Hi, next project: a walking humanoid robot for technical schools and universities. They'll use it to teach motion control and bring it out at open days. We've announced it as 1.31 m tall with 31 driven axes, so those two figures stand. Plan for 1,000 a year. It's a mid-priced product: cost matters, but a robot that falls over in front of a class costs us more.

It has to walk between rows of desks, so no more than 520 mm wide with its arms down, and it should manage 1 m/s on a level indoor floor. Two people must be able to lift it, so keep it under 45 kg, and one adult should be able to steady it from behind. Each arm should lift 3 kg at the hand. The hands don't need to grip; we'll hang or strap things on. It should run for two hours at an average draw of 250 W, and teachers will want to change the battery between lessons without tools. Keep everything below 60 V DC, even fully charged.

Students will stand close to it and knock into it. The teacher must be able to cut the drives from across the room, without depending on software and without losing the computers. The covers should survive ordinary knocks and come off with hand tools, because looking inside is half the lesson.

# The design

**What the joints must hold**

I start with the loads, taking 39 kg as the mass to design to. On one leg, the whole weight hangs beside the hip. With hip centres 139 mm from the middle, hip roll needs 39 × 9.81 × 0.139 = 53 N m. A normal stance with the knee bent 28° puts the knee 69 mm ahead of the load line: 26 N m. In a deep squat on one leg, with the shin leaning 46° over a flat foot, that lever grows to 206 mm and the knee needs 79 N m. With half as much again for footfalls, I ask the hips and knees for 120 N m at peak and 40 N m continuously.

The arm is lighter work. From the shoulder to a load in the hand is 480 mm, so 3 kg gives 14 N m. The arm itself, about 3.9 kg by estimate, adds 7 N m. The elbow sees 8 N m from the load, and the wrist 2.8 N m.

**Three sizes of one drive**

Twenty-five of the axes get a rotary module of my own, and the six in wrists and neck get bought geared servos. One module size would simplify stock, but it fails on mass. The bought parts inside a large module weigh 0.82 kg, against 0.37 kg in a medium and 0.21 kg in a small one. Using large ones everywhere adds nearly 9 kg before any housing is counted, and takes the robot past 45 kg. So there are three:

- Large, 40 N m rated and 120 peak: nine, for hips, knees and waist yaw.
- Medium, 13 and 36 N m: six, for shoulder pitch and roll and ankle pitch.
- Small, 8 and 24 N m: ten, for arm yaw, elbows, forearms, ankle roll and the waist cranks.

Each has a frameless motor and two planetary stages of 5:1. The large motor's 5.3 N m × 25 is 132 N m, which leaves 120 after losses. One stage would give 26 N m, too little even for hip roll. A 100:1 strain-wave gear on the same motor would turn at 172 deg/s instead of 690. At 1 m/s and 0.4 m steps, the knee must fold about 60° in 0.2 s, or 300 deg/s, so that loses too.

Housings, shields and caps are turned from 6061-T6 bar, because the seats for gear, bearing and motor must share an axis. A casting would need those same cuts afterwards. The output flanges are 7075-T6.

**Legs and ankles**

The two hip pitch modules lie end to end in the pelvis, with 32 mm between their caps, or 16 mm between the caps' spigots, for the legs' leads. Half of the 32 mm, a 64 mm module and a 59 mm saddle neck make up the 139 mm. Hip roll and knee sit in forks, with the module's output on one cheek and a ball bearing in the other.

The thigh frame must carry the yaw drive's 120 N m in twist. An I section with a 4 mm web and 4 mm flanges has a torsion constant of about 2,930 mm⁴, and 120,000 × 4 / 2,930 = 164 MPa is just over the shear yield of 6061-T6. I make the web 14 mm thick. Beside the cable window, where only two strips of it remain, the stress is then near 65 MPa.

Both ankle axes cross at one point. Two modules there would make a bulky, heavy foot, so only the small roll module sits in the ankle. The pitch module lies 168 mm higher, in the calf, and works through a 50 mm crank and a rod. At 36 N m the rod carries 720 N when it is square to the crank. Standing still on the sole's edge takes 39 × 9.81 × 0.056 = 21 N m, inside the roll drive's 24, but half as much again for footfalls makes 32, which is over it. Pitch is less generous: 36 N m can move the load only 94 mm ahead of the ankle, though the sole reaches 135 mm. The gait must be worked out to stay within both drives.

**A waist that shares its motors**

A medium module on each bending axis would give 36 N m. Holding 3 kg out sideways while the torso rolls 28° needs roughly 43 N m by estimate. So the torso bends on a cross, and two small modules push it through 30 mm cranks and ball rods. Both work on both axes, giving 50 N m in pitch and 54 in roll at peak. Continuously it is only 18 in roll, so that bend can't be held for long. The price is a bad corner: with full pitch and full roll together, one crank and rod come within about 18° of a straight line. The controller must keep out of it.

**Frames and skin**

Modules that need access from the side sit in split clamps, each keyed by a pin. On a large module the pin alone would see 120 / 0.045 = 2.7 kN, or 136 MPa in a 5 mm pin, so torque doesn't rest on clamp friction. Frames are milled. At 1,000 robots a year, dies for this many different frames would be slow to pay back, and the bores would still need machining. I use 7075-T6 where sections are slim, such as fork cheeks, cranks and rods, and 6061-T6 for most other frames.

The covers are different: double curves with posts inside, wanted in thousands. They are injection moulded in PC-ABS, mostly 2.4 mm thick, with draft on the faces along the pull. Most snap on with split studs; most of the others have screws.

**Wires through turning joints**

Slip rings at this many joints would add cost and wear. The modules are hollow instead, and two loose cores and a CAN pair twist inside them. Leg cores are 2.6 mm across, so a pair takes 5.3 mm of the medium module's 6 mm bore. Eleven axes would otherwise turn without end and wind the cores up. Their modules carry a 14° lug that runs in a 2.4 mm deep track in the next link and meets a land there.

**Battery and stop**

Thirteen lithium cells in series give 47 V nominal and 54.6 V charged. The pack slides in from the back onto blind-mate pins and is held by two thumb latches. Seven fused chains leave the power board: 30 A for each leg and waist yaw, 20 A for the others.

A stop button on the body would put the teacher within reach of a falling robot. I use a radio receiver whose relay contact sits in the line that holds the motor bus on. The remote's button or a lost link opens it, and the computers stay powered.

**Building and servicing it**

Modules are built and tested first. The hip pitch and waist yaw drives go onto the pelvis, and each leg is built downward, its cores threaded before each joint closes. Their crimped contacts latch into the plugs afterwards. Then come the waist cross, the torso with its boards, covers, handle and battery, the head, and last the arms. The handle leaves 119 mm between its struts for a hand. Fork cheeks and bridges are reamed together and must stay as sets in a repair.

**Check against the brief**

- Height: met, 1,307 mm with straight legs.
- Axes: met, 25 modules and 6 servos.
- Width: missed with the arms hanging straight. The wrists would meet the hip covers, so the arms must stand out about 6°, which makes roughly 550 mm. With the upper arms down and the elbows bent forward it is 464 mm over the wrist covers, and that is how it must pass between desks. Narrower hips would mean a new pelvis: will the buyer accept that pose?
- Mass: to be tested. I design to 39 kg; the first robot must be weighed.
- 3 kg at the hand: met only briefly at arm's length. The shoulder needs 21 N m, over its rated 13 and under its peak 36; elbow and wrist are also over their ratings. About 1 kg can be held out continuously with one arm. How long the drives can hold 3 kg before they overheat must be worked out and tested before release. The hand is foam over an aluminium core; whether 3 kg hung or strapped on it stays put is also to be tested.
- Two hours: just missed on paper. 47 V × 10.5 Ah / 250 W = 1.97 h. The pack must exceed 500 / 47 = 10.64 Ah, and if it is to last two hours when it has aged to 80%, it needs 10.64 / 0.8 = 13.3 Ah. Built like the present one, that makes 1.66 litres and 3.8 kg instead of 1.31 litres and 3.0 kg, and the present one fills its bay. Either denser cells that still give 60 A or a larger bay must be worked out; the model doesn't have the larger pack.
- Below 60 V: the full pack gives 54.6 V. With only the pack and the drivers' capacitors to absorb what the motors feed back when they brake, a stop would leave the capacitors alone. From 54.6 to 60 V their 2,200 µF take only 0.7 J, but 39 kg sinking 100 mm frees 38 J. So the drivers' side of the stop switch has a brake resistor, which a comparator on the power board switches in at 57 V. Its 3.3 Ω take 57² / 3.3 = 985 W; 39 kg sinking at 1.4 m/s, the speed after a free fall of 100 mm, give 536 W. It hangs under the battery's shelf, and a thermal fuse cuts it off if its switch sticks. The peaks are to be tested.
- 1 m/s: to be tested, once there is a gait that the ankle drives can hold.
- Battery change without tools: not met yet. Pressing the two thumb latches draws their 1.8 mm hooks clear, but the pull bar on the pack's face has gaps of only about 5 mm above and below it, too narrow for fingers. The bar and its recess must be redrawn to let fingers in behind it, and tried.
- Steadying from behind: a handle is fitted; to be tested.
- Covers off with hand tools: met, except that the head's front and back are bonded together and come off as one. The shoulder cowls come off only after the arms. The vest's collar closes round the neck and goes on before the head; whether it comes off over the head must be tried.
- Stop from across the room: provided in hardware; range to be tested.
- Knocks: to be tested.
- Cost: not costed; parts, moulds and assembly must be priced at 1,000 a year before release.

The main trade-off is that no joint has a brake, so the robot sinks when the drives are cut, and someone should hold the handle. The leg drivers short their motors' windings when the bus drops, to slow the sinking. Where nobody holds the handle, a slack line from above must catch the robot; it is to come in the box and hook round the grip, but isn't in the model yet. After 50 mm of slack its elastic part stretches 200 mm, so 39 kg pull with up to 2 × 383 × 250 / 200 = 957 N, which makes about 95 MPa in the feet of the handle's struts, which lean 14°, beside their screw holes. The back plate has less in hand: each foot, pulled 76 mm out from it, turns it with 36 N m, and in the strip beside the pack, 17.5 mm wide and 6 mm thick, that makes up to 350 MPa, where 7075-T6 yields near 500. The anchor above must hold 2 kN. Both the shorting and the line need testing. The larger pack, its pull bar and the tests named here hold up the robot's release. Long one-legged poses overheat hip roll, at 53 N m against 40 rated, so every module's motor has a thermistor in its winding, and the controller must set the other foot down before hip roll gets too hot. The limbs can also reach each other, and only the controller keeps them apart. A hand could be crushed there, so the arm drivers must be made to yield to unexpected resistance, which the model doesn't show yet; the force that remains must be worked out and tested.

design.py (build123d, millimetres) builds the pieces and their assembly, and ends with product, the parts list, where each made piece names the folder of its shop programs. Its other words: bodies: what moves as one, the first standing still; joins: how the copies of a body hold; joints: a tree, each at 0 in the pose drawn; loops: pins that close a linkage; couples: gears, screws, belts and cables; cables: drawn only; order: each copy with the way it comes from, and how far; show: about six seconds of the product at work; slings: cloth or cord fast to two bodies; yearly: how many are made in a year; spec: the ratings, loads, sizes and flows of such a product; drives: what moves each axis; tools: tool points with their payload; balances: it walks, flies, swims or balances; tolerances: datums, sizes and fits that matter, by piece. Part 1 of 5:

FILE: design.py
"""A 1.31 m humanoid with 31 driven axes. x is the robot's left, y its back, z up."""

import math
from collections import Counter, namedtuple
from contextlib import contextmanager
from functools import cache

from build123d import *


def pair(*points):
    """The points, and their mirror images across the second axis."""
    return [*points, *[(-p[0], *p[1:]) for p in points[::-1] if p[0]]]


# ---------------------------------------------------------------- Skeleton
HIP_X = 139  # hip centre from the middle
HIP_YAW = 140  # hip centre down to the yaw drive's output face
THIGH = 187  # that face down to the knee
SHIN = 286
ANKLE = 76  # ankle centre above the floor
WAIST_YAW = 60  # the waist drive's output face above the hips
WAIST = 160  # the waist cross above the hips
SHOULDER_X, SHOULDER_Z, SHOULDER_TILT = 190, 236, 12  # shoulder centre from the waist cross
ARM_YAW = 110  # shoulder centre down to the yaw drive's output face
UPPER_ARM = 88  # that face down to the elbow
ELBOW_AHEAD = 12  # the elbow lies ahead of the arm's line
FOREARM = 112  # elbow down to the twist drive's output face
WRIST = 74  # that face down to the wrist centre
PALM = 51  # wrist centre down to the hand's flange
HEAD_Y, HEAD_Z = -12, 376  # neck pitch axis from the waist cross

# Each axis: range, and the angle as drawn on the left and on the right.
# Pitch is positive backward; roll, yaw and twist are positive outward.
AXES = {
    "hip pitch": ((-146, 146), -14, -14),
    "hip roll": ((-13, 166), 0, 0),
    "hip yaw": ((-96, 196), 0, 0),
    "knee": ((0, 138), 28, 28),
    "ankle pitch": ((-46, 26), -14, -14),
    "ankle roll": ((-15, 15), 0, 0),
    "shoulder pitch": ((-176, 116), -10, 20),
    "shoulder roll": ((-3, 174), 20, 10),
    "arm yaw": ((-146, 146), 2, 0),
    "elbow": ((-135, 0), -83, -63),
    "forearm twist": ((-146, 146), 18, 0),
    "wrist pitch": ((-33, 33), 0, 0),
    "wrist roll": ((-86, 41), -3, -4),
    "waist yaw": ((-196, 130), 0, 0),
    "waist pitch": ((-18, 18), 0, 0),
    "waist roll": ((-28, 28), 0, 0),
    "neck yaw": ((-20, 20), 0, 0),
    "neck pitch": ((-20, 20), 0, 0),
}

# ---------------------------------------------------------------- Fastenings and fits
PITCH = {2: 0.4, 2.5: 0.45, 3: 0.5, 4: 0.7, 5: 0.8, 6: 1.0}
CLEAR = {2: 2.4, 2.5: 2.9, 3: 3.4, 4: 4.5, 5: 5.5, 6: 6.6}  # ISO 273
COUNTERBORE = {2: 4.4, 2.5: 5.2, 3: 6.3, 4: 8.2, 5: 9.5, 6: 11}
CAP_HEAD = {2: 3.8, 2.5: 4.5, 3: 5.5, 4: 7, 5: 8.5, 6: 10}  # ISO 4762
BUTTON_HEAD = {2.5: (4.7, 1.5), 3: (5.7, 1.65), 4: (7.6, 2.2)}  # ISO 7380
BEARINGS = {"688": (8, 16, 5), "6900": (10, 22, 6), "6801": (12, 21, 5), "6802": (15, 24, 5), "6803": (17, 26, 5), "6805": (25, 37, 7)}
LEAD = 0.4  # lead-in chamfer of every seat
SLIP, SHIELD_SLIP = 0.04, 0.06  # a pilot under its bore; an end shield's wide one
DOWEL_SLIP = 0.05  # a reamed hole over a dowel that is pressed into the other piece
PRESS = 0.03  # a pressed part over its bore
SHRINK = 0.08  # a ring gear over its bore: it goes into the bare, warmed housing, and its lugs carry the torque
TIGHT = 0.02  # a ball bearing's seat in a link under the bearing
BOND = 0.06  # a bonded part under its bore
NIP = 0.15  # a clamp ring stands off its seat by this, so that its screws load the bearing
SIDE_PLAY = 0.2  # between a clamp and each shoulder of its module
SLIT = 0.25  # each half of a clamp stands back from the axis by this
STUD, STUD_HOLE, STUD_POST, STUD_BARB = 6, 6.2, 9, 0.5  # the split stud of the covers that snap on
STUD_FLANGE, STUD_TAIL = 0.8, (5, 2.5)  # it is a bought part, bonded into a post
TAPPING_HOLE, TAPPING_LAND = 2.3, 3  # for a 2.9 mm tapping screw, and the floor of the well that its head bears on
DRAFT = math.tan(math.radians(1))
RIB_DRAFT = 0.6 * DRAFT


# ---------------------------------------------------------------- Joint modules
class Module(namedtuple("Module", "name d width nose tail ring gear stator ball tube circle bolt pin pilot screw mount support clamp clamp_screw dowel key shank track lead")):
    """One size of joint module. Its output face is z = 0; the depths below are measured behind that face."""
    rim = property(lambda m: m.d + 3)  # bearing ring and cap, the shoulders for a clamp
    rim_circle = property(lambda m: (m.d + m.stator[0]) / 2)
    centre = property(lambda m: m.nose + m.width / 2)
    end = property(lambda m: m.nose + m.width)  # of the housing
    length = property(lambda m: m.end + m.tail)
    ring_top = property(lambda m: m.nose - 2)
    ring_foot = property(lambda m: m.ring_top + m.ring[2])
    web = property(lambda m: m.ring_foot + 1.5 + m.gear[2])  # the housing's cross wall
    stator_top = property(lambda m: m.web + 4.5)
    stator_foot = property(lambda m: m.end - 5)
    board = property(lambda m: m.end + 2.2)
    clamp_row = property(lambda m: (m.d + m.clamp) / 4)  # the clamp's screws from the axis
    lug = property(lambda m: 3.5 if m is LARGE else 2.5)  # the ring gear's half-round lugs
    seat = property(lambda m: m.width - 2 * SIDE_PLAY)  # the width of a saddle and its clamp
    sun = property(lambda m: m.gear[1] / (STAGE - 1))  # pitch circle of both stages' suns
    dowel_deep = property(lambda m: 6.5 if m is LARGE else 5.5)  # in the housing
    dowel_slip = property(lambda m: m.dowel + DOWEL_SLIP)  # in the pieces behind the housing
    board_radius = property(lambda m: m.stator[0] / 2 - 0.2)
    board_bore = property(lambda m: m.tube[1] / 2 + (4.5 if m is SMALL else 6.2))  # drawn out toward the plug for the onward lead's bend
    board_screws = property(lambda m: polar(m.board_radius - 3, 118, 242, 320))
    mouth = property(lambda m: m.board_radius + PLUG_OUT)
    plug_level = property(lambda m: m.board + BOARD_THICK + PLUG_HIGH / 2)
    face = property(lambda m: m.ring[0] / 2 + 2)  # the output flange's radius
    lip = property(lambda m: m.ring[1] / 2 - 2)  # the bearing ring's inner radius
    stop_reach = property(lambda m: m.lip + 4 if m is SMALL else m.rim / 2)  # the outer radius of a stop ring's lug


# ring: crossed-roller bearing; gear: ring gear outside, pitch circle, length; stator: outside, inside; tube: outside, inside;
# key: the pin that clocks a clamped module, and its place from the middle; shank: of the sun, in the rotor shaft;
# track: inner radius and pole pairs of the rotor's encoder ring; lead: diameter, pitch and radius of the motor's three leads
LARGE = Module("Large", d=90, width=48, nose=6, tail=10, ring=(60, 76, 8), gear=(73, 67.2, 14), stator=(76, 54), ball="6803", tube=(12, 10),
               circle=50, bolt=5, pin=6, pilot=35, screw=3, mount=4, support="6805", clamp=108, clamp_screw=4,
               dowel=4, key=(5, 16), shank=14.5, track=(18, 14), lead=(2.8, 10.6, 30.5))
MEDIUM = Module("Medium", d=66, width=44, nose=5, tail=9, ring=(40, 51, 5), gear=(49, 44.8, 13), stator=(54, 38), ball="6802", tube=(7, 6),
                circle=30, bolt=4, pin=5, pilot=18, screw=2.5, mount=3, support="6803", clamp=80, clamp_screw=3,
                dowel=3, key=(4, 13), shank=10, track=(16, 10), lead=(1.8, 6.8, 21.5))
SMALL = Module("Small", d=52, width=40, nose=5, tail=9, ring=(30, 41, 5), gear=(39.5, 36, 12), stator=(42, 29), ball="6801", tube=(6, 5),
               circle=22, bolt=3, pin=4, pilot=13, screw=2, mount=2.5, support="6802", clamp=63, clamp_screw=2.5,
               dowel=3, key=(3, 2.5), shank=8, track=(12.5, 10), lead=(1.8, 6.8, 16.75))
BOLT_ANGLES, PIN_ANGLES, FLANGE_ANGLES = (45, 135, 225, 315), (0, 180), (90, 270)
RING_ANGLES, CAP_ANGLES, MOUNT_ANGLES = [22.5 + 45 * k for k in range(8)], (90, 180, 270), (53, 127, 233, 307)  # the plug is at 0
DOWEL_ANGLES, DOWEL_OUT, KEY_LONG = (108, 288), 3.5, 8  # two dowels key housing, end shield, cap and the plate behind it
PILOT_HIGH, PIN_HIGH, CARRIER_THREAD = 2, 4, 9  # over the output face; and the depth of the carrier's threads
LUG_ANGLES, LUG_LONG = (45, 135, 225, 315), 5
# Axes that nothing else stops have a lug on their bearing ring, which runs in a track in the link's foot and meets the land left there
STOP_LUG, STOP_HIGH, STOP_DEEP, RING_FACE = 14, 2, 2.4, -1  # the lug's degrees, and its top over the output face; the track's depth; the ring's face
STOP_LANDS = {"waist yaw": (33, 14), "hip pitch": (0, 48), "hip yaw": (180, 38), "shoulder pitch": (22.5, 31), "arm yaw": (90, 48),
              "forearm twist": (90, 48)}  # a land's middle and width, in degrees
WINDING, SHIELD_FLANGE, WAVE_WASHER = 2.5, 1.5, 0.5  # the stator's end turns; the end shield between housing and cap; as fitted
BOARD_THICK, CAP_FLOOR, TRACK_WIDE = 1.2, 1.5, 2.4
PLUG_WIDE, PLUG_HIGH, PLUG_LONG, PLUG_OUT, PLUG_PINS = 15.6, 5.2, 11.5, 5.4, 10  # the face of an XT30 2+4; its mouth beyond the board, and its pins from the mouth
LEG_CORE, ARM_CORE, CAN_PAIR, BEND = 2.6, 2, 1.4, 3  # over the insulation: 2.5 mm2, 1.5 mm2, and a twisted pair; a bend's radius in diameters
STAGE = 5  # each of two planetary stages with four planets. Sun and ring: 28 and 112 teeth of module 0.6 (Large) or 0.4 (Medium), 36 and 144 of 0.25 (Small)
RATIO, BUS_VOLTS = STAGE ** 2, 47
SERVO_D, SERVO_LONG, SERVO_HORN, SERVO_CIRCLE, HORN_CIRCLE = 34, 52, 21, 26, 14  # bought, for wrists and neck

HIP_NECK, SHOULDER_NECK = (59, 40), (42, 27)  # a saddle's foot from its bore, and its half width
CABLE_SLOT, PELVIS_TOP = 6, 40  # the slot for a saddle's cable; half the length of the pelvis frame's top
# A fork: its cheeks' inner and outer face, half width and bottom; its screws (size, x, z); its dowels (x, length); its covers' studs (x, z); its bridge's top
Fork = namedtuple("Fork", "roll yaw drop inner outer half foot screw dowel stud top")
HIP_FORK = Fork(LARGE, LARGE, HIP_YAW, 35, 43, 30, -70, (6, 13, -64), (24, 16), (22, -46), -57)
SHOULDER_FORK = Fork(MEDIUM, SMALL, ARM_YAW, 32, 38, 23, -52, (4, 7, -47.5), (16, 12), (17, -35.5), -42.5)
THIGH_FRONT, THIGH_BACK, THIGH_FLANGE, THIGH_WEB, THIGH_FOOT = -46, 4, 4, 14, 10
THIGH_STUDS = {-1: pair((13, -52), (13, -115)), 1: pair((13, -76), (13, -102))}  # front and back shell, (x, z)
SHIN_UPPER, SHIN_LOWER, ANKLE_BOSS = (36, 43), (33, 38), 42  # the shin plates' faces from the middle
CALF_DRIVE, ANKLE_LEVER = (4, -118), 50  # the ankle pitch module (y, z), and the radius of crank and lever
KNEE_SCREWS, SHIN_STUD, BRIDGE_SCREWS = pair((19, -42)), (-10, -168), pair((5, -183))
ROD_THICK, ROD_PIN, ROD_BUSH = 8, 8, 10
ANKLE_OUTPUT, ANKLE_DRUM, ANKLE_HALF = 36, 66, 31  # the roll module's output face; the carrier's diameter and its flats
CLEVIS, CLEVIS_EYE, ROD_EYE = (7, 13), 8, 11  # the faces of the toe bracket's cheeks from the middle; their radius and the rod's round its pin
FOOT_TOP, FOOT_THICK, SOLE_TOP, BUMPER_TOP, SOLE_RIM = -62, 8, -48, -19, 6
HEEL, TOE, HEEL_HALF, TOE_HALF, INSTEP_HALF = 75, -142, 57, 63, 46
TOE_ROUND, HEEL_ROUND, INSTEP = 58, 50, (-50, 10)
BRACKET_THICK, BRACKET_SCREW = 9, 12
YOKE_TOP, YOKE_EAR = -30, (20, 26)
PLATE = (39, 45)  # faces of the chest and back plates from the middle
WAIST_DRIVE, WAIST_CRANK, WAIST_BALL = (29, 88), 30, (34, 31)  # module (x, z), crank radius, lower ball (x, y)
BALL_D, BALL_RACE, BALL_STAND = 12, (16, 5), 10
SHOULDER_PLATE = SHOULDER_NECK[0] + MEDIUM.length  # its outer face from the shoulder centre
SHOULDER_EDGE_SCREW, SHOULDER_EDGE_DOWEL, SHOULDER_HOLE, COWL_STUDS = 22, 13, -40, [(30, 34), (-30, -34)]
COWL_RIM, COWL_FOOT = 61, -94  # the shoulder cowl's radius, and its foot from the shoulder centre
PACK_HALF, PACK_Z, PACK_Y, PACK_PLAY = 66, (186, 278), (-36, 72), 0.3
PACK_CONTACTS, CONTACT_PITCH, CONTACT_PIN = pair((56, 208)), 22, (6, 12)  # blind-mate pins on the chest plate; their screws; diameter and reach
PACK_SIGNALS, PACK_SCREWS = (56, 246), pair((24, 232), (24, 249))  # the third contact; the screws round the charging contacts
PACK_SOCKETS = [*PACK_CONTACTS, PACK_SIGNALS]
LATCH_Z, LATCH_LEAF, LATCH_CATCH = 213, (70.2, 72), 1.8  # a latch's middle, its leaf's faces from the middle, and how far its hook lies under the keeper's lip
LATCH_ROOT, LATCH_TOP = (23, 28.5), 80  # the leaf's clamped end from the middle, and its outer edge
LATCH_HOOK, LATCH_PAD, LATCH_HEEL = (-10, -3), 62, 57  # the hook at the leaf's free end
KEEPER_LIP, KEEPER_SCREWS = (72.2, 62), [(79, LATCH_Z - 5), (79, LATCH_Z + 5)]  # the lip's edge (x, y)
DECK_THICK, SHELF_THICK, DECK_SCREW, DECK_DOWEL, NECK_DECK = 6, 10, 45, 24, 290
EDGE_DOWEL, DECK_PIN, EDGE_DOWEL_LONG = 4, 2.5, 12  # they set the shoulder plates and the shelf, and the neck deck, in chest and back plate
CHEST_STUDS, BACK_STUDS, LOIN_STUDS = pair((72, 128), (58, 106)), pair((84, 168), (67, 121)), pair((50, 84))
HANDLE_ROOT, STRUT_SPLAY, STRUT_HALF, STRUT_SEAT = (72.5, 296), 14, 7, 79  # (x, z) of a strut's screw; its lean, its half thickness, and the screw's seat
GRIP_AT, GRIP, GRIP_SCREWS, GRIP_LAND = (121, 26), (32, 25, 11), (-6, 6), 7  # the grip on a strut (y, and up from the screw), its section, and its screws
GRIP_THREAD = 14
POWER_BOARD, POWER_THICK, POWER_AT, POWER_HOLES = (124, 56), 1.6, 150, pair((57.5, 22), (57.5, -22))
CHAINS = ("right arm", "cranks", "right leg", "waist yaw", "left leg", "neck", "left arm")  # the fused outlets, side by side
POWER_PLUGS = {"pack": (0, 21.5), "12 V": (-32, 21), "signals": (-22, 3), "stop": (27, 14), "brake": (-31, 11), "pack signals": (45, 14),
               **{chain: (15.5 * (k - 3), -21.5) for k, chain in enumerate(CHAINS)}}
REAR_OUTLETS, CAN_SOCKET = ("cranks", "right leg", "left leg"), (-5.3, 9.5)  # on the board's back; a chain's CAN socket from its outlet
COMPUTER, COMPUTER_HOLES = (90, 60, 22), [(40, 25), (-40, -25)]
IMU, IMU_HOLES = (24, 34, 10), [(0, 13), (0, -13)]
RECEIVER, RECEIVER_AT, RECEIVER_HOLES = (20, 76, 10), 35, [(0, 33.5), (0, -33.5)]  # for the remote's stop button, under the shelf; the brake resistor has its size, and lies opposite
COMPUTER_AT = {-1: 232, 1: 124}  # on the chest plate, on the back plate
ARM_WEB, ARM_HALF, ARM_FOOT = 2.5, 17, 6
ARM_STUDS = {-1: [(-3, -23), (-3, -43)], 1: [(-3, -33), (6, -43)]}  # inner and outer shell, (y, z)
ELBOW_CHEEK, ELBOW_TAB, ELBOW_LEDGE = (25, 31), (-25, -21), -54
ELBOW_ROWS, ELBOW_BLOCK = (-49.5, -40.5), -36  # two screws and a dowel in each row; the top of their block
ELBOW_SCREWS, ELBOW_DOWELS = [(y, z) for y in (4.5, 19.5) for z in ELBOW_ROWS], [(12, z) for z in ELBOW_ROWS]
FORE_STUDS = {-1: [(5, -46), (19, -46)], 1: [(-5, -33), (19, -31)]}
WRIST_ARM, WRIST_FOOT, WRIST_SERVO, WRIST_LEVER = (30, 36), 7, -28, 14
WRIST_COVER_SCREWS, CUFF_SCREW, HAND_BASE, HAND_CIRCLE = pair((6, -53)), (-25, -WRIST_FOOT / 2), 5, 28
# Shoulder screws: shank, its length, thread, its length, head, its height
SHOULDER_SCREWS = {"Pivot screw": (8, 8, 6, 7, 10.4, 2.5), "Wrist screw": (8, 6.5, 6, 7, 10.4, 2.5), "Crank pin": (8, 8.4, 6, 9, 13, 3),
                   "Lever pin": (8, 20, 6, 6, 13, 3), "Link pin": (4, 3, 3, 3, 6, 1.4)}
PIVOT, PIVOT_THREAD, PIVOT_BOSS, PIVOT_WIDE = "688", 6, 10.4, 6.5  # wrist and waist pivots: seat, shoulder screw, boss, and from the seat's mouth to the boss
PIVOT_BALL = (13, 8)  # the waist's spherical plain bearings GE 8 C fit that seat: ball and its width
TOE_BEARING = "6900"
BUSHES = {"Thigh bush": (14, 7), "Shoulder bush": (10, 8), "Arm bush": (13, 3.5), "Wrist bush": (13, 4.8)}  # where a cable leaves a frame's bore: diameter and length

# ---------------------------------------------------------------- Skin
WALL = 2.4  # most covers
SEAM = 0.25  # a shell on studs stands back from its seam by this
# Rows: height, half width, front, back, fullness of the front and of the back (2 is an ellipse), widest line.
HIP_ROWS = [(-134, 57, -57, 57, 2.1, 2.1, 0), (-118, 58, -58, 58, 2.2, 2.2, 0), (-98, 57, -59, 59, 2.3, 2.3, 0),
            (-76, 51, -60, 60, 2.6, 2.6, 0), (-50, 46, -60, 60, 3, 3, 0), (0, 48, -60, 60, 3.2, 3.2, 0),
            (24, 42, -58, 58, 3.2, 3.2, 0), (40, 27, -53, 53, 3.2, 3.2, 0), (48, 7, -44, 44, 3.2, 3.2, 0)]
THIGH_ROWS = [(-247, 27, -9, 9, 6, 6, 0), (-242, 32, -26, 26, 6, 6, 0), (-229, 35, -45, 44, 6, 6, 0),
              (-210, 35, -58, 56, 5.6, 6, 0), (-187, 35, -63, 60, 5, 6, 0), (-164, 35, -64, 58, 4.8, 6, -2),
              (-144, 35, -64, 48, 4.4, 6, -10), (-122, 37.5, -63, 26, 3.4, 5, -19), (-98, 45, -61.5, 16, 2.4, 3.2, -20),
              (-72, 51, -60, 21, 2.1, 2.6, -14), (-48, 54.5, -59, 39, 2.1, 2.3, -7), (-26, 56, -58, 53, 2.1, 2.2, -2),
              (5.5, 56, -57, 56, 2.1, 2.1, 0)]
SHIN_ROWS = [(-230, 34, -56, 21, 4, 4, -4), (-214, 38, -60, 24, 4, 4, -4), (-199, 41.5, -62, 29, 4, 4, -4), (-184, 43, -67, 34, 4.5, 3.9, -3),
             (-155, 45.5, -67, 45, 5, 3.8, 0), (-112, 49, -67, 58, 5, 3.6, 0), (-70, 52, -67, 58, 5, 3.6, 0), (-30, 54, -67, 59, 5, 3.6, 0),
             (0, 54, -61, 61, 4.4, 3.6, 0), (28, 53, -52, 56, 3.8, 3.6, 0), (48, 48, -37, 41, 3.6, 3.6, 0),
             (59, 40, -17, 18, 3.6, 3.6, 0)]
SHIN_FACET = (63, -110, 0.085)  # the flats at 45 degrees beside the shin's ridge: their distance from its middle, the height from which they taper, and their slope
SHIN_LIP = (-203, -65.5, 16)  # the lip over the rod: height, tip and half width
SHOULDER_ROWS = [(-102, 41, -41, 41, 2.1, 2.1, 0), (-75, 41, -43, 43, 2.2, 2.2, 0), (-50, 39, -46, 46, 2.6, 2.6, 0),
                 (-28, 37, -48, 48, 3.6, 3.6, 0), (0, 41, -49, 49, 4.4, 4.4, 0), (20, 36, -49, 49, 4.4, 4.4, 0),
                 (34, 23, -46, 46, 4.4, 4.4, 0), (40.5, 6, -38, 38, 4.4, 4.4, 0)]
UPPER_ROWS = [(-80, 41, -24, 33, 5, 5, -2), (-66, 40.6, -25, 35, 5, 4.4, -1), (-52, 40.4, -27, 38, 4.4, 3.2, 1),
              (-36, 40.5, -33, 40, 3.2, 2.5, 2), (-18, 41, -39, 41, 2.3, 2.2, 1), (-8, 41, -41, 41, 2.1, 2.1, 0), (7.4, 41, -41, 41, 2.1, 2.1, 0)]
ARM_STEP, ARM_SCOOP = (3, -15, -56), (24.2, 41)  # the sculpted step: depth, height at the front and at the back; the scoop for the forearm's cheek: floor and radius
ELBOW_DRUM, ELBOW_WALL, ELBOW_MOUTH = 33.6, 1.6, 21.5
FORE_ROWS = [(-111.4, 39, -26, 50, 2.5, 2.5, 12), (-90, 40, -27, 53, 2.3, 2.3, 12), (-68, 40, -25, 54, 2.6, 2.4, 13),
             (-50, 40, -19, 53, 3.6, 2.7, 14), (-36, 40, -16, 50, 5, 3.2, 12), (-18, 40, -24, 44, 5, 4, 7), (0, 40, -30, 37, 5, 5, 2),
             (17, 39, -26, 28, 5, 5, 0), (30, 36, -10, 10, 5, 5, 0)]
CUFF_ROWS = [(-40, 38, -33, 33, 3.6, 3.6, 0), (-14, 40, -37, 37, 3.7, 3.7, 0), (0, 39, -38, 38, 2.7, 2.7, 0)]
TORSO_ROWS = [(14, 79, -61, 58, 2.5, 2.4, 0), (58, 101, -82, 70, 2.5, 2.5, 0), (98, 117, -98, 82, 2.5, 2.6, 0),
              (134, 125, -104, 88, 2.4, 2.7, 0), (166, 126, -106, 91, 2.4, 2.7, 0), (202, 120, -107, 92, 2.4, 2.9, 0),
              (238, 112, -105, 92, 2.4, 3.1, 0), (270, 104, -96, 89, 2.4, 3.1, 0), (298, 94, -74, 84, 2.3, 2.8, 0),
              (326, 78, -36, 78, 2.2, 2.4, 14), (352, 52, 8, 70, 2.1, 2.1, 40)]
# The vest stands over that; the last number of a row is the slope at which it leans back into the collar.
VEST_ROWS = [(112, 129.2, -106, 100, 2.4, 2.7, 0, 0), (166, 129, -109.2, 100, 2.4, 2.7, 0, 0), (202, 123.2, -110.2, 100, 2.4, 2.7, 0, 0),
             (238, 115.2, -108.2, 100, 2.4, 2.6, 0, 0), (264, 109, -104, 100, 2.35, 2.5, 0, 0.12), (286, 103, -97, 99, 2.2, 2.3, 0, 0.24),
             (304, 98, -91, 90, 2.15, 2.2, -2, 0.37), (317, 93, -87, 79, 2.15, 2.1, -4, 0.47), (327, 86, -83, 69, 2.2, 2.1, -6, 0.51)]
PAD_ROWS = [(112, 126, -108, 93, 2.4, 2.7, 0), (134, 129.2, -110, 96, 2.4, 2.7, 0), (166, 129.4, -112, 98, 2.4, 2.7, 0), (202, 124, -113, 98, 2.4, 2.9, 0)]
SLEEVE_THICK, SLEEVE_Z = 1.5, (-48, 72)
SLEEVE_ROWS = [(-58, 75, -64, 66, 2.6, 2.4, 0), (-12, 74, -63, 64, 2.6, 2.4, 0), (12, 76, -60, 58, 2.6, 2.4, 0),
               (30, 83.2, -62.2, 58.3, 2.5, 2.4, 0), (44, 91.2, -70.7, 62.8, 2.5, 2.5, 0), (58, 98.2, -79.2, 67.3, 2.5, 2.5, 0),
               (72, 104.6, -85.6, 71.7, 2.5, 2.5, 0), (86, 110, -91, 75.8, 2.5, 2.5, 0)]
PALM_ROWS = [(-84, 9, -35, 34, 3.2, 3.2, 0), (-66, 12, -37, 36, 3.2, 3.2, 0), (-42, 15, -37, 37, 3, 3, 0),
             (-18, 19, -33, 34, 2.7, 2.7, 0), (-6, 20, -28, 29, 2.5, 2.5, 0), (0, 19, -25, 25, 2.4, 2.4, 0)]
KNUCKLES = (-10, -6, 72)  # the arc that the palm ends in: its centre (y, z) and radius
THUMB = [(-8, -18, 8, 6), (-18, -25, 15, 10.5), (-31, -34, 15, 12), (-43, -43, 11, 11.6), (-51, -51, 9.2, 10.6), (-53.4, -55, 8.2, 9.6), (-55, -59, 8.8, 10),
         (-57, -70, 8, 9), (-57.6, -77, 6, 6.8), (-57.8, -79.4, 2.4, 2.8)]  # y, z, half width, half thickness
HAND_CORE = (13.5, 15, 8.5)  # its flange: half sizes and thickness
FINGERS = [(-26.4, -75, 57, -1.6), (-8.8, -77, 60, -0.4), (8.8, -75, 58, 0.8), (26.4, -68, 52, 2)]  # y and z at the knuckle, length, splay
# Rows across the robot: x, half height, front, back, fullness of the front and of the back, highest line.
PELVIS_ROWS = [(-84, 54, -51, 51, 2.1, 2.1, 0), (-76, 60, -58, 61, 2.5, 2.5, 0), (-66, 62, -62, 70, 2.7, 2.8, 0), (-48, 63, -63, 75, 2.8, 3, 0),
               (48, 63, -63, 75, 2.8, 3, 0), (66, 62, -62, 70, 2.7, 2.8, 0), (76, 60, -58, 61, 2.5, 2.5, 0), (84, 54, -51, 51, 2.1, 2.1, 0)]
PELVIS_DROP, PELVIS_HALF, PELVIS_NECK = 2, 83, 65.5  # the pelvis cover's middle under the hip axis, its ends, and its top
PELVIS_SCREWS, COLUMN_JOINT = [*pair((52.5, 59.5)), (0, -58)], pair((52.5, -83))  # (x, z) of the screws that draw front and back together
PELVIS_BEVEL = [(66, 82), (90, 32)]  # of its lower ends, which a leg passes when it rolls inward: x, and radius about the hip axis
LOUVRE_PANEL = (-50, 50, -52, -21)
HEAD_ROWS = [(-66, 50, -61, 42, 2.3, 2.1, -10), (-62, 60, -65, 53, 2.4, 2.1, -9), (-53, 69, -69, 62, 2.7, 2.1, -8),
             (-33, 76, -73, 68, 3, 2.2, -8), (0, 79, -76, 70, 3.1, 2.2, -8), (33, 76, -73, 68, 3, 2.2, -8),
             (53, 69, -69, 62, 2.7, 2.1, -8), (62, 60, -65, 53, 2.4, 2.1, -9), (66, 50, -61, 42, 2.3, 2.1, -10)]
HEAD_RISE = 3  # the head's middle over the neck pitch axis
HEAD_HALF, SPEAKER_AT = HEAD_ROWS[-1][0], (-12, 8)
HEAD_SEAM, HEAD_FLANGE, HEAD_STUDS = 55, 4, [(-43, 39), (27, 39), (29, -29), (-45, -29)]
HEAD_JOINT, HEAD_WEB = -8, 3.5  # front and back are bonded there and painted as one; the web on the neck servo's horn
EYES, EYE_Z, EYE_FRONT, REAR_EYE = pair((30, 16)), 48, -69.5, 9  # x and diameter of the brow's outer cameras
SCREEN, SCREEN_AT, DEPTH_Z = (76, 56, 5), (-58, -3), -47
COLLAR_AT, COLLAR_TILT, COLLAR_DEEP, COLLAR_SKIRT = (0, -6, 321), 27, 26, 12
NECK_OPENING = (81, -82, 80, 2.2, 2.1, 0)  # half width, front, back, fullness
ARMHOLE = (220, 62.5)  # its middle and its radius
CHEST_EDGE = [(140, 119), (96, 138, 50), (69, 176, 60), (58, 226, 34), (0, 238, 150)]  # (x, z) of the white chest's upper edge
ARC_EDGE, ARC_END = [*CHEST_EDGE[:2], (72, 176, 60), (66, 235, 38), (0, 247, 150)], 184  # the light arc lies between the two, down to its ends
PAD_EDGE = [(88, 184, 5), (140, 164)]  # the back pads' upper edge; a channel runs down their inner side
LOIN_EDGE = [(140, 119.5), (80, 150, 6), (74, 98, 28)]  # the same on the back
HEM = [(-120, 19), (-14, 26, 150), (100, 78)]  # (y, z) of the white shells' lower edge
LID_EDGE = [(33, 160, 4), (48, 182, 4), (77, 182, 5), (77, 246, 20), (68, 281, 5)]
LID_CROWN, LID_FACE, LID_WALL = [(27, 164, 3), (47, 194, 3), (50, 224, 3), (40, 233, 3), (17, 277, 2)], 95, 2  # the raised middle of the battery's face
CONTACT_PLATE, PULL_FLOOR, PORT_FACE = 92, 81, 92.8
CHEST_EYE, ARC_DEEP, ARC_LAMP, LID_BACK = 170, 4, -101.4, 66
GRILLE_FLOOR, CROWN_PAD, BUTTON_SEAT = 81, 77, 91
COLLAR_SCREWS, COLLAR_LUG = pair((30, 314)), 70  # through the back cover
KNEE_PLATE, KNEE_SEAT = ((0, 3), (0, -51), 54), 51
GROOVE = 0.8  # panel lines: width and depth
FAN, FAN_X, FAN_REACH, FAN_DIP = (40, 7, 32), 33, 64, 35  # size, thickness, hole pitch; and where the pelvis fans lie

# ================================================================ Sketches and features
# Sketch planes by the direction of their normal; their coordinates are (x, y), (y, z) and (x, z).
TOP, SIDE, FRONT = Plane.XY, Plane.YZ, Plane.XZ
ADD, CUT, KEEP = Mode.ADD, Mode.SUBTRACT, Mode.INTERSECT


def polar(radius, *angles):
    return [(radius * math.cos(math.radians(a)), radius * math.sin(math.radians(a))) for a in angles]


def outline(*corners):
    """A polygon (u, v, radius) with rounded corners."""
    points = [Vector(c[0], c[1]) for c in corners]
    spans = []
    for k, corner in enumerate(corners):
        here, radius = points[k], corner[2] if len(corner) > 2 else 0
        back, on = (points[k - 1] - here).normalized(), (points[(k + 1) % len(points)] - here).normalized()
        half = math.radians(back.get_angle(on)) / 2
        leg = radius / math.tan(half)
        crown = here + (back + on).normalized() * (radius / math.sin(half) - radius) if radius else None
        spans.append((here + back * leg, crown, here + on * leg))
    edges = []
    for k, (start, crown, end) in enumerate(spans):
        if (start - spans[k - 1][2]).length > 1e-6:
            edges.append(Edge.make_line(spans[k - 1][2], start))
        if crown is not None:
            edges.append(Edge.make_three_point_arc(start, crown, end))
    return Face(Wire(edges))


def belt(*wheels):
    """The outline that runs anticlockwise round circles (u, v, radius), as a belt does. A negative radius is a hollow."""
    runs = []
    for a, b in zip(wheels, [*wheels[1:], wheels[0]]):
        turn = math.atan2(b[1] - a[1], b[0] - a[0]) - math.acos((a[2] - b[2]) / math.dist(a[:2], b[:2]))
        normal = Vector(math.cos(turn), math.sin(turn))
        runs.append((Vector(*a[:2]) + normal * a[2], Vector(*b[:2]) + normal * b[2]))
    edges = []
    for before, run in zip([runs[-1], *runs], runs):
        if (before[1] - run[0]).length > 1e-6:
            edges.append(Edge.make_tangent_arc(before[1], before[1] - before[0], run[0]))
        edges.append(Edge.make_line(*run))
    return Face(Wire(edges))


def disc(d, u=0, v=0):
    return Face(Wire.make_circle(d / 2, Plane((u, v, 0))))


def rect(u0, u1, v0, v1, radius=0):
    return outline((u0, v0, radius), (u1, v0, radius), (u1, v1, radius), (u0, v1, radius))


def slot(a, b, width):
    return belt((*a, width / 2), (*b, width / 2))


def sector(inner, outer, middle, wide):
    """So many degrees of a ring, about a direction."""
    near, far = [polar(radius, middle - wide / 2, middle, middle + wide / 2) for radius in (inner, outer)]
    return Face(Wire([Edge.make_three_point_arc(*far), Edge.make_line(far[2], near[2]), Edge.make_three_point_arc(*near[::-1]), Edge.make_line(near[0], far[0])]))


def prisms(plane, sketches, start, end):
    """Sketches drawn out from start to end along x, y or z, or along the normal of any other plane."""
    way = -1 if plane is FRONT else 1
    sketches = sketches if isinstance(sketches, list) else [sketches]
    return [Solid.extrude(plane.offset(way * start) * s, plane.z_dir * way * (end - start)) for s in sketches]


def pad(plane, sketches, start, end, mode=ADD):
    add(prisms(plane, sketches, start, end), mode=mode)


def pocket(plane, sketches, start, end):
    pad(plane, sketches, start, end, CUT)


def spun(profile):
    """The solid of a half section (radius, z) about z."""
    return Solid.revolve(FRONT * outline(*profile), 360, Axis.Z)


def spots(plane, points, level, way):
    """A place at each point of the face at that level; its z leaves the face, against the drill's way (1 or -1)."""
    sign = -1 if plane is FRONT else 1
    return [Plane(plane.from_local_coords((u, v, sign * level)), plane.x_dir, plane.z_dir * -sign * way).location for u, v in points]


# ---------------------------------------------------------------- Lofted skins
def smooth(rows, count=240):
    """Many rows on curves that pass through the given ones and never overshoot them."""
    steps = [math.hypot(b[0] - a[0], max(abs(v - u) for u, v in zip(a[1:4], b[1:4]))) for a, b in zip(rows, rows[1:])]
    rates = [[(v - u) / h for u, v in zip(a, b)] for a, b, h in zip(rows, rows[1:], steps)]
    bends = [[2 * p * q / (p + q) if p * q > 0 else 0 for p, q in zip(a, b)] for a, b in zip(rates, rates[1:])]
    slopes, dense = [rates[0], *bends, rates[-1]], []
    for i in range(count + 1):
        run, k = i * sum(steps) / count, 0
        while k < len(steps) - 1 and run > steps[k]:
            run, k = run - steps[k], k + 1
        t, h = run / steps[k], steps[k]
        dense.append([(1 + 2 * t) * (1 - t) ** 2 * a + t * (1 - t) ** 2 * h * p + t * t * (3 - 2 * t) * b + t * t * (t - 1) * h * q
                      for a, b, p, q in zip(rows[k], rows[k + 1], slopes[k], slopes[k + 1])])
    return dense


def ring_through(points):
    return Wire([Edge.make_spline(points, periodic=True, parameters=list(range(len(points) + 1)))])


def section(z, half, front, back, full_front, full_back, widest, lean=0.0, draft=(0, 0), count=28, relief=Vector):
    """lean: the slope at which it rises toward the back. relief moves each of its points."""
    points = []
    for c, s in polar(1, *[(k + count / 8) * 360 / count for k in range(count)]):
        full, depth = (full_back, back - widest) if s > 0 else (full_front, widest - front)
        reach = (abs(c) ** full + abs(s) ** full) ** (-1 / full)
        x, y = half * c * reach, depth * s * reach
        x, y = x * (1 - draft[0] * abs(y) / half), widest + y * (1 - draft[1] * abs(x) / depth)
        points.append(relief(x, y, z + lean * y))
    return ring_through(points)


def ramp(value, soft):
    """0 under zero and the value over it, with the knee rounded over that width."""
    return value if value > soft / 2 else max(value + soft / 2, 0) ** 2 / (2 * soft)


def eased(value, width):
    """From 0 at zero to 1 at that width."""
    t = min(max(value / width, 0), 1)
    return t * t * (3 - 2 * t)


def body(rows, wall=0.0, shut=(False, False), at=TOP, count=16, draft=(0, 0), relief=Vector, around=28):
    """The smooth solid through rows. With a wall: the room inside, which runs out past an end that isn't shut. draft: of its sides, and of its front and back."""
    dense = smooth(rows)
    low, high = dense[0][0] + wall * shut[0], dense[-1][0] - wall * shut[1]
    inside = [r for r in dense if low - 1e-6 <= r[0] <= high + 1e-6] if wall > 0 else dense
    wires = []
    for k in range(count + 1):
        row = list(inside[round(k * (len(inside) - 1) / count)])
        if wall:
            near = [(r, math.copysign(math.sqrt(wall ** 2 - (r[0] - row[0]) ** 2), wall)) for r in dense if abs(r[0] - row[0]) < abs(wall)]
            least, most = (min, max) if wall > 0 else (max, min)
            row[1:4] = least(r[1] - w for r, w in near), most(r[2] + w for r, w in near), least(r[3] - w for r, w in near)
        if wall > 0 and k in (0, count):  # a shut end stands back by the wall; an open one runs out
            row[0] = (low - (not shut[0]), high + (not shut[1]))[k > 0]
        wires.append(at * section(*row, draft=draft, count=around, relief=relief))
    return Solid.make_loft(wires)


# ---------------------------------------------------------------- Holes
def at(origin=(0, 0, 0), z=(0, 0, 1), x=None):
    """The place with that origin and those axes."""
    return Plane(origin=origin, x_dir=x, z_dir=z).location


def round_spots(place, d, angles, level=0, way=-1):
    """Places on a circle of a face that is square to place's z."""
    return [place * s for s in spots(TOP, polar(d / 2, *angles), level, way)]


def sink(places, profile):
    tool = spun(profile)
    add([p * tool for p in places], mode=CUT)


def drill(places, d, depth, over=0.0):
    sink(places, [(0, over), (d / 2, over), (d / 2, -depth), (0, -depth)])


def seat(places, d, depth):
    """A bore with its lead-in."""
    sink(places, [(0, 0), (d / 2 + LEAD, 0), (d / 2, -LEAD), (d / 2, -depth), (0, -depth)])


def tap(places, d, depth):
    """A blind thread over its core hole and the drill's point."""
    core, floor = (d - PITCH[d]) / 2, depth + 2 * PITCH[d]
    sink(places, [(0, 0), (d / 2, 0), (d / 2, -depth), (core, -depth), (core, -floor), (0, -floor - core * math.tan(math.radians(20)))])


def dowel_hole(places, d, depth, over=0.0):
    """A blind reamed hole over its core hole and the drill's point."""
    core, floor = d / 2 - 0.1, depth + 0.6
    sink(places, [(0, over), (d / 2, over), (d / 2, -depth), (core, -depth), (core, -floor), (0, -floor - core * math.tan(math.radians(20)))])


def counterbore(places, d, land, over):
    """The hole of a screw whose head bears at each place."""
    wide, narrow = COUNTERBORE[d] / 2, CLEAR[d] / 2
    sink(places, [(0, over), (wide, over), (wide, 0), (narrow, 0), (narrow, -land), (0, -land)])


def broken(profile, size=0.3):
    """A turned half section, given anticlockwise, with its outside corners chamfered."""
    points, result = [Vector(*p) for p in profile], []
    for k, here in enumerate(points):
        back, on = points[k - 1] - here, points[(k + 1) % len(points)] - here
        square = abs(back.dot(on)) < 1e-6 and min(back.length, on.length) > 2 * size
        if here.X and square and on.cross(back).Z > 0:
            result += [here + back.normalized() * size, here + on.normalized() * size]
        else:
            result.append(here)
    return [(p.X, p.Y) for p in result]


def turned(profile, size=0.3):
    """Revolves a half section (radius, z) about z."""
    revolve(FRONT * outline(*broken(profile, size)), Axis.Z)


def tube(outside, inside, low, high):
    return [(inside / 2, low), (outside / 2, low), (outside / 2, high), (inside / 2, high)]


def output_holes(m, face, thick, land=None, beyond=0, blind=False):
    """Pilot, pin and screw holes of a link that is bolted to a module's output at face."""
    into = face * Rot(180, 0, 0)
    seat([into], m.pilot, PILOT_HIGH + 0.5 if m is LARGE else thick)
    drill([into], m.tube[0] + 2, thick)
    pins = round_spots(face, m.circle, PIN_ANGLES, 0, 1)
    seat(pins, m.pin, PIN_HIGH if blind else thick + beyond)
    if blind:
        dowel_hole(pins, m.pin, PIN_HIGH + 1)
    if land:
        counterbore(round_spots(face, m.circle, BOLT_ANGLES, land), m.bolt, land, thick - land)
    else:
        drill(round_spots(face, m.circle, BOLT_ANGLES, 0, 1), CLEAR[m.bolt], thick)


def stop_track(m, face, axis, outer=None):
    """The way of the stop ring's lug in a link that is bolted to a module's output at face."""
    (middle, land), inner = STOP_LANDS[axis], m.face - 0.5
    track = sector(inner, outer or m.d, middle + 180, 360 - land)
    add(face * prisms(TOP, track.fillet_2d(m.lip - inner, track.vertices()), 0, STOP_DEEP)[0], mode=CUT)


def mount_holes(m, place, thick, pilot_deep=None):
    """Pilot, dowel and screw holes of a plate that lies on the cap of the module at place."""
    seat([place * Pos(0, 0, -m.length)], BEARINGS[m.support][0] + 3, pilot_deep or thick)
    drill(round_spots(place, m.rim_circle, MOUNT_ANGLES, -m.length), CLEAR[m.mount], thick)
    dowels = round_spots(place, m.rim_circle, DOWEL_ANGLES, -m.length)
    if thick < 6:
        drill(dowels, m.dowel_slip, thick)
    else:
        dowel_hole(dowels, m.dowel_slip, DOWEL_OUT + 0.3)


def bearing_seat(places, name, deep, thick):
    """A ball bearing's seat, with a lip that bears on the outer ring only."""
    seat(places, BEARINGS[name][1] - TIGHT, deep)
    drill(places, BEARINGS[name][1] - 3, thick)


def clamp_spots(m, centre, level, way):
    return [centre * s for s in spots(TOP, [(x * m.width / 4, y * m.clamp_row) for x in (-1, 1) for y in (-1, 1)], level, way)]


def key_spot(m, centre):
    """Where the key pin leaves a saddle's bore."""
    return centre * spots(TOP, [(m.key[1], 0)], m.d / 2, 1)[0]


def clamp_bore(m, centre):
    """The half bore of a saddle, along x, its key pin's hole, and the threads for its cap."""
    add(centre * prisms(SIDE, disc(m.d), -m.width / 2, m.width / 2)[0], mode=CUT)
    dowel_hole([key_spot(m, centre)], m.key[0], KEY_LONG / 2, 1)
    tap(clamp_spots(m, centre, SLIT, 1), m.clamp_screw, 2.5 * m.clamp_screw)


def clamped(m, centre):
    """The place of the module in the saddle at centre: its output to +x, its plug up."""
    return centre * at((m.centre, 0, 0), (1, 0, 0), (0, 0, 1))


# ================================================================ Joint modules
def housing_profile(m):
    ball = BEARINGS[m.ball][1] / 2
    return [(m.stator[0] / 2, -m.end), (m.d / 2, -m.end), (m.d / 2, -m.nose), (m.ring[1] / 2, -m.nose),
            (m.ring[1] / 2, -m.ring_foot), (m.gear[0] / 2, -m.ring_foot), (m.gear[0] / 2, -m.web), (ball - 1.5, -m.web),
            (ball - 1.5, -m.web - 1), (ball, -m.web - 1), (ball, -m.stator_top), (m.stator[0] / 2, -m.stator_top)]


def winding_channel(m, face, way):
    """The room for the stator's end turns, which leaves a ledge for its stack."""
    add(spun(tube(m.stator[0] - 1.8, m.stator[1] - 1, face, face + way * (WINDING + 0.3))), mode=CUT)


def key_holes(m):
    """On the plug's side and opposite it."""
    return [at((way * m.d / 2, 0, m.key[1] - m.centre), (way, 0, 0)) for way in (-1, 1)]


def housing(m):
    rim = Location()
    with BuildPart() as part:
        turned(housing_profile(m))
        winding_channel(m, -m.stator_top, 1)
        drill(round_spots(rim, m.gear[0], LUG_ANGLES, -m.nose), m.lug, m.ring_foot - m.nose + LUG_LONG + 0.3)
        tap(round_spots(rim, m.rim_circle, RING_ANGLES, -m.nose), m.screw, 2 * m.screw + 2)
        tap(round_spots(rim, m.rim_circle, CAP_ANGLES, -m.end, 1), m.screw, 2 * m.screw + 2)
        tap(round_spots(rim, m.rim_circle, MOUNT_ANGLES, -m.end, 1), m.mount, 2 * m.mount + 3.5)
        dowel_hole(round_spots(rim, m.rim_circle, DOWEL_ANGLES, -m.end, 1), m.dowel, m.dowel_deep)
        dowel_hole(key_holes(m), m.key[0], KEY_LONG / 2 + 0.3)
    return part.part


def ring_profile(m, top):
    skirt = NIP - m.nose
    return [(m.ring[1] / 2, skirt), (m.rim / 2, skirt), (m.rim / 2, top), (m.lip, top), (m.lip, -m.ring_top), (m.ring[1] / 2, -m.ring_top)]


def bearing_ring(m, top=RING_FACE):
    skirt, head = NIP - m.nose, -1.2 - m.screw
    with BuildPart() as part:
        turned(ring_profile(m, top))
        counterbore(round_spots(Location(), m.rim_circle, RING_ANGLES, head), m.screw, head - skirt, top - head)
    return part.part


def stop_ring(m):
    """A bearing ring with a lug between two of its screws."""
    with BuildPart() as part:
        add(bearing_ring(m, STOP_HIGH))
        pocket(TOP, (disc(m.clamp) - sector(m.face, m.stop_reach, 0, STOP_LUG)).faces()[0], RING_FACE, STOP_HIGH)
    return part.part

def output_flange(m):
    """The link's four bolts pass through it into the carrier, and clamp the bearing's inner ring between the two."""
    bore, hub, pilot, foot = m.tube[0] / 2, m.ring[0] / 2, (m.pilot - SLIP) / 2, NIP - m.ring_foot
    with BuildPart() as part:
        turned([(bore, foot), (hub, foot), (hub, -m.ring_top), (m.face, -m.ring_top), (m.face, 0),
                (pilot, 0), (pilot, PILOT_HIGH), (bore, PILOT_HIGH)])
        drill(round_spots(Location(), m.circle, BOLT_ANGLES), CLEAR[m.bolt], m.ring_foot)
        drill(round_spots(Location(), m.circle, PIN_ANGLES), m.pin, m.ring_foot)
        counterbore(round_spots(Location(), m.circle, FLANGE_ANGLES, -m.screw - 0.5), m.screw, m.ring_foot, m.screw + 0.5)
    return part.part


def rotor_shaft(m):
    journal, bore, hub = BEARINGS[m.ball][0] / 2, m.shank / 2, (m.stator[1] - 8 - BOND) / 2
    front, back, tail = m.web + 6, m.stator_foot - 2, m.end - 0.5
    with BuildPart() as part:
        turned([(bore, -tail), (journal, -tail), (journal, -back), (journal + 1, -back), (journal + 1, -front - 7), (hub, -front - 7),
                (hub, -front - 1.5), (hub + 0.8, -front - 1.5), (hub + 0.8, -front - 0.5), (journal + 1, -front - 0.5), (journal + 1, -front),
                (journal, -front), (journal, -m.web + 0.5), (bore, -m.web + 0.5)])
    return part.part


def lead_spots(m):
    """Where the motor's three leads pass the end shield into the board."""
    _, pitch, radius = m.lead
    return [(-math.sqrt(radius ** 2 - y ** 2), y) for y in (pitch, 0, -pitch)]


def shield_profile(m):
    ball, pilot, floor, flange = BEARINGS[m.ball][1] / 2, (m.stator[0] - SHIELD_SLIP) / 2, m.end - 0.5, m.end + SHIELD_FLANGE
    recess = m.board_radius - 6
    return [(recess, -m.board), (pilot, -m.board), (pilot, -flange), (m.rim / 2, -flange), (m.rim / 2, -m.end), (pilot, -m.end), (pilot, -m.stator_foot),
            (ball, -m.stator_foot), (ball, 1 - floor), (ball - 1.5, 1 - floor), (ball - 1.5, -floor), (recess, -floor)]


def end_shield(m):
    """Its flange is clamped between housing and cap. The board is screwed to its rim, on three lugs."""
    corner = 1.6
    with BuildSketch() as recess:
        Circle(m.board_radius - 1 - corner)
        add([slot(p, (2 * p[0], 2 * p[1]), 4.6 + 2 * corner) for p in m.board_screws], mode=CUT)
        offset(amount=corner)
    with BuildPart() as part:
        turned(shield_profile(m))
        winding_channel(m, -m.stator_foot, -1)
        pocket(TOP, recess.sketch.face(), -m.board, 0.5 - m.end)
        drill(spots(TOP, lead_spots(m), -m.stator_foot, -1), 3.4, 4.5)
        drill(spots(TOP, m.board_screws, -m.board, 1), 2, m.board - m.stator_foot)
        for angles, d in ((CAP_ANGLES, CLEAR[m.screw]), (MOUNT_ANGLES, CLEAR[m.mount]), (DOWEL_ANGLES, m.dowel_slip)):
            drill(round_spots(Location(), m.rim_circle, angles, -m.end), d, SHIELD_FLANGE)
    return part.part


def rear_cap(m):
    """The large one is open on its axis, for the legs' leads through the waist."""
    spigot, wide = BEARINGS[m.support][0] / 2, BEARINGS[m.support][2]
    bore, face, floor, way_through = m.stator[0] / 2, m.end + SHIELD_FLANGE, m.length - CAP_FLOOR, 6 * (m is LARGE)
    with BuildPart() as part:
        turned([(way_through, -m.length - 1 - wide), (spigot, -m.length - 1 - wide), (spigot, -m.length - 1), (spigot + 1.5 - SLIP / 2, -m.length - 1),
                (spigot + 1.5 - SLIP / 2, -m.length), (m.rim / 2, -m.length), (m.rim / 2, -face), (bore, -face), (bore, -floor),
                (spigot - 2, -floor), (spigot - 2, 1 - m.length - wide), (way_through, 1 - m.length - wide)])
        counterbore(round_spots(Location(), m.rim_circle, CAP_ANGLES, -m.end - 6, 1), m.screw, 6, m.tail)
        drill(round_spots(Location(), m.rim_circle, MOUNT_ANGLES, -m.end), CLEAR[m.mount], m.tail)
        drill(round_spots(Location(), m.rim_circle, DOWEL_ANGLES, -m.end), m.dowel_slip, m.tail)
        pocket(TOP, rect(m.mouth - PLUG_LONG - 1, m.rim, -PLUG_WIDE / 2 - 0.5, PLUG_WIDE / 2 + 0.5, 2.2), -m.length, -m.end)
    return part.part


def cable_tube(m):
    with BuildPart() as part:
        turned(tube(*m.tube, -m.end - 0.8, PILOT_HIGH), 0.2)
    return part.part


def driver_board(m):
    with BuildPart() as part:
        with BuildSketch():
            Circle(m.board_radius)
            with Locations(((m.board_bore - m.tube[1]) / 2, 0)):
                Circle(m.board_bore / 2, mode=CUT)
            with Locations(*[(x, -y) for x, y in m.board_screws]):
                Circle(1.1, mode=CUT)
        extrude(amount=BOARD_THICK)
    return part.part


def make_large_housing():
    return housing(LARGE)


def make_large_bearing_ring():
    return bearing_ring(LARGE)


def make_large_stop_ring():
    return stop_ring(LARGE)


def make_large_output_flange():
    return output_flange(LARGE)


def make_large_rotor_shaft():
    return rotor_shaft(LARGE)


def make_large_end_shield():
    return end_shield(LARGE)


def make_large_rear_cap():
    return rear_cap(LARGE)


def make_large_cable_tube():
    return cable_tube(LARGE)


def make_large_driver_board():
    return driver_board(LARGE)


def make_medium_housing():
    return housing(MEDIUM)


def make_medium_bearing_ring():
    return bearing_ring(MEDIUM)


def make_medium_stop_ring():
    return stop_ring(MEDIUM)


def make_medium_output_flange():
    return output_flange(MEDIUM)


def make_medium_rotor_shaft():
    return rotor_shaft(MEDIUM)


def make_medium_end_shield():
    return end_shield(MEDIUM)


def make_medium_rear_cap():
    return rear_cap(MEDIUM)


def make_medium_cable_tube():
    return cable_tube(MEDIUM)


def make_medium_driver_board():
    return driver_board(MEDIUM)


def make_small_housing():
    return housing(SMALL)


def make_small_bearing_ring():
    return bearing_ring(SMALL)


def make_small_stop_ring():
    return stop_ring(SMALL)


def make_small_output_flange():
    return output_flange(SMALL)


def make_small_rotor_shaft():
    return rotor_shaft(SMALL)


def make_small_end_shield():
    return end_shield(SMALL)


def make_small_rear_cap():
    return rear_cap(SMALL)


def make_small_cable_tube():
    return cable_tube(SMALL)


def make_small_driver_board():
    return driver_board(SMALL)


# ================================================================ Clamps, saddles and forks
def clamp_land(m):
    return 2 * m.clamp_screw + 1 - 2 * SLIT


def clamp_cap(m):
    with BuildPart() as part:
        pad(SIDE, disc(m.clamp), -m.seat / 2, m.seat / 2)
        pocket(SIDE, [disc(m.d), rect(-m.clamp, m.clamp, -SLIT, m.clamp)], -m.width, m.width)
        counterbore(clamp_spots(m, Location(), -SLIT - clamp_land(m), 1), m.clamp_screw, clamp_land(m), m.d / 2)
        if m is LARGE:  # the pelvis cover's screw, and the band of vents
            drill(spots(TOP, [(0, 0)], -m.clamp / 2, 1), 3, 12)
            pocket(TOP, [disc(2.6, *p) for p in pair(*[(5, y) for y in range(-22, 23, 4)])], -m.clamp / 2, -m.d / 4)
    return part.part


def make_large_clamp():
    return clamp_cap(LARGE)


def make_medium_clamp():
    return clamp_cap(MEDIUM)


def make_small_clamp():
    return clamp_cap(SMALL)


def foot_face(height):
    """The output face of the module that a saddle hangs from."""
    return at((0, 0, height), (0, 0, -1), (0, 1, 0))


def saddle_outline(m, high, half):
    drum = m.clamp / 2
    return outline(*pair((drum, SLIT), (drum, 0.46 * drum, drum / 2), (half, 0.8 * drum, 6), (half, high)))


def saddle(m, neck, land, axis):
    with BuildPart() as part:
        pad(SIDE, saddle_outline(m, *neck), -m.seat / 2, m.seat / 2)
        clamp_bore(m, Location())
        output_holes(m, foot_face(neck[0]), neck[0] - 5, land)
        stop_track(m, foot_face(neck[0]), axis)
        pocket(TOP, slot((0, 0), (-m.width, 0), CABLE_SLOT), 5, neck[0])
    return part.part


def make_hip_saddle():
    return saddle(LARGE, HIP_NECK, 8, "hip pitch")


def make_shoulder_saddle():
    return saddle(MEDIUM, SHOULDER_NECK, 4, "shoulder pitch")


def cheek_plate(f, way):
    """A fork's cheek, with the holes for its screws, its dowels and its cover's studs."""
    size, x, z = f.screw
    hub = f.roll.circle / 2 + 9
    pad(FRONT, belt((0, 0, hub), (-f.half + 3, f.foot + 3, 3), (f.half - 3, f.foot + 3, 3)), way * f.inner, way * f.outer)
    drill(spots(FRONT, pair((x, z)), way * f.outer, -way), CLEAR[size], f.outer - f.inner)
    drill(spots(FRONT, pair((f.dowel[0], z)), way * f.outer, -way), size, f.outer - f.inner)
    drill(spots(FRONT, pair(f.stud), way * f.outer, -way), STUD_HOLE, f.outer - f.inner)


def fork_output(f):
    return at((0, -f.roll.centre, 0), (0, -1, 0), (1, 0, 0))


def drive_cheek(f):
    m = f.roll
    with BuildPart() as part:
        cheek_plate(f, -1)
        pad(FRONT, disc(m.circle + 14), -f.inner, -m.centre)
        output_holes(m, fork_output(f), f.outer - m.centre, 6)
        pocket(FRONT, slot((0, 0), (0, -m.circle / 2 - 1), CABLE_SLOT), -f.outer, -m.centre)
    return part.part


def bearing_cheek(f):
    with BuildPart() as part:
        cheek_plate(f, 1)
        bearing_seat(spots(FRONT, [(0, 0)], f.inner, 1), f.roll.support, BEARINGS[f.roll.support][2], f.outer - f.inner)
    return part.part


def fork_yaw(f):
    """The yaw module under a fork: its output down, its plug to the front."""
    return at((0, 0, -f.drop), (0, 0, -1), (0, -1, 0))


def fork_bridge(f):
    m, (size, x, z), (dowel_x, dowel_long) = f.yaw, f.screw, f.dowel
    low, wide, waist = m.length - f.drop, dowel_x + size / 2 + 2, BEARINGS[m.support][0] / 2 + 5.5
    shoulder, ears = f.inner - 12, lambda *angles: [(u, v, m.dowel + 1) for u, v in polar(m.rim_circle / 2, *angles)]
    flank = [(wide, f.inner, 2), (wide, shoulder, 2), (waist, shoulder + waist - wide, 6.5)]
    with BuildPart() as part:
        pad(TOP, belt((wide - 2, f.inner - 3, 6), (2 - wide, f.inner - 3, 6), *ears(162, 198),
                      (2 - wide, 3 - f.inner, 6), (wide - 2, 3 - f.inner, 6), *ears(-18, 18)), low, f.foot)
        pad(TOP, outline(*pair(*[(u, -v, r) for u, v, r in flank], *flank[::-1])), f.foot, f.top)
        mount_holes(m, fork_yaw(f), f.top - low)
        for way in (-1, 1):
            tap(spots(FRONT, pair((x, z)), way * f.inner, -way), size, 2.5 * size)
            dowel_hole(spots(FRONT, pair((dowel_x, z)), way * f.inner, -way), size, dowel_long / 2)
    return part.part


def make_hip_drive_cheek():
    return drive_cheek(HIP_FORK)


def make_hip_bearing_cheek():
    return bearing_cheek(HIP_FORK)


def make_hip_bridge():
    return fork_bridge(HIP_FORK)


def make_shoulder_drive_cheek():
    return drive_cheek(SHOULDER_FORK)


def make_shoulder_bearing_cheek():
    return bearing_cheek(SHOULDER_FORK)


def make_shoulder_bridge():
    return fork_bridge(SHOULDER_FORK)


# ================================================================ Pelvis and legs
HIP_CLAMP = HIP_X - HIP_NECK[0] - LARGE.centre  # the middle of a hip pitch module


def make_pelvis_frame():
    inner, outer = HIP_CLAMP - LARGE.seat / 2, HIP_CLAMP + LARGE.seat / 2
    with BuildPart() as part:
        pad(SIDE, outline(*pair((54, SLIT), (54, 24, 26), (22, 53, 26))), -outer, outer)
        pad(SIDE, outline(*pair((54, SLIT), (54, 24, 26), (34, 46, 10), (34, WAIST_YAW, 2))), -PELVIS_TOP, PELVIS_TOP)
        pocket(SIDE, rect(-60, 60, 0, 48), -inner, inner)
        for way in (-1, 1):
            clamp_bore(LARGE, Pos(way * HIP_CLAMP, 0, 0) * Rot(0, 0, 90 - 90 * way))
        output_holes(LARGE, foot_face(WAIST_YAW), 16, 8)
        stop_track(LARGE, foot_face(WAIST_YAW), "waist yaw")
    return part.part


def access_notches(m, low, high):
    """The driver's way past a beam's half bore to the screws in its foot."""
    row, wide = m.circle / 2 * math.sqrt(0.5), COUNTERBORE[m.bolt] / 2
    for way in (-1, 1):
        pocket(SIDE, [rect(y - wide, y + wide, low, high) for y in (-row, row)], way * (row - wide), way * m.width)
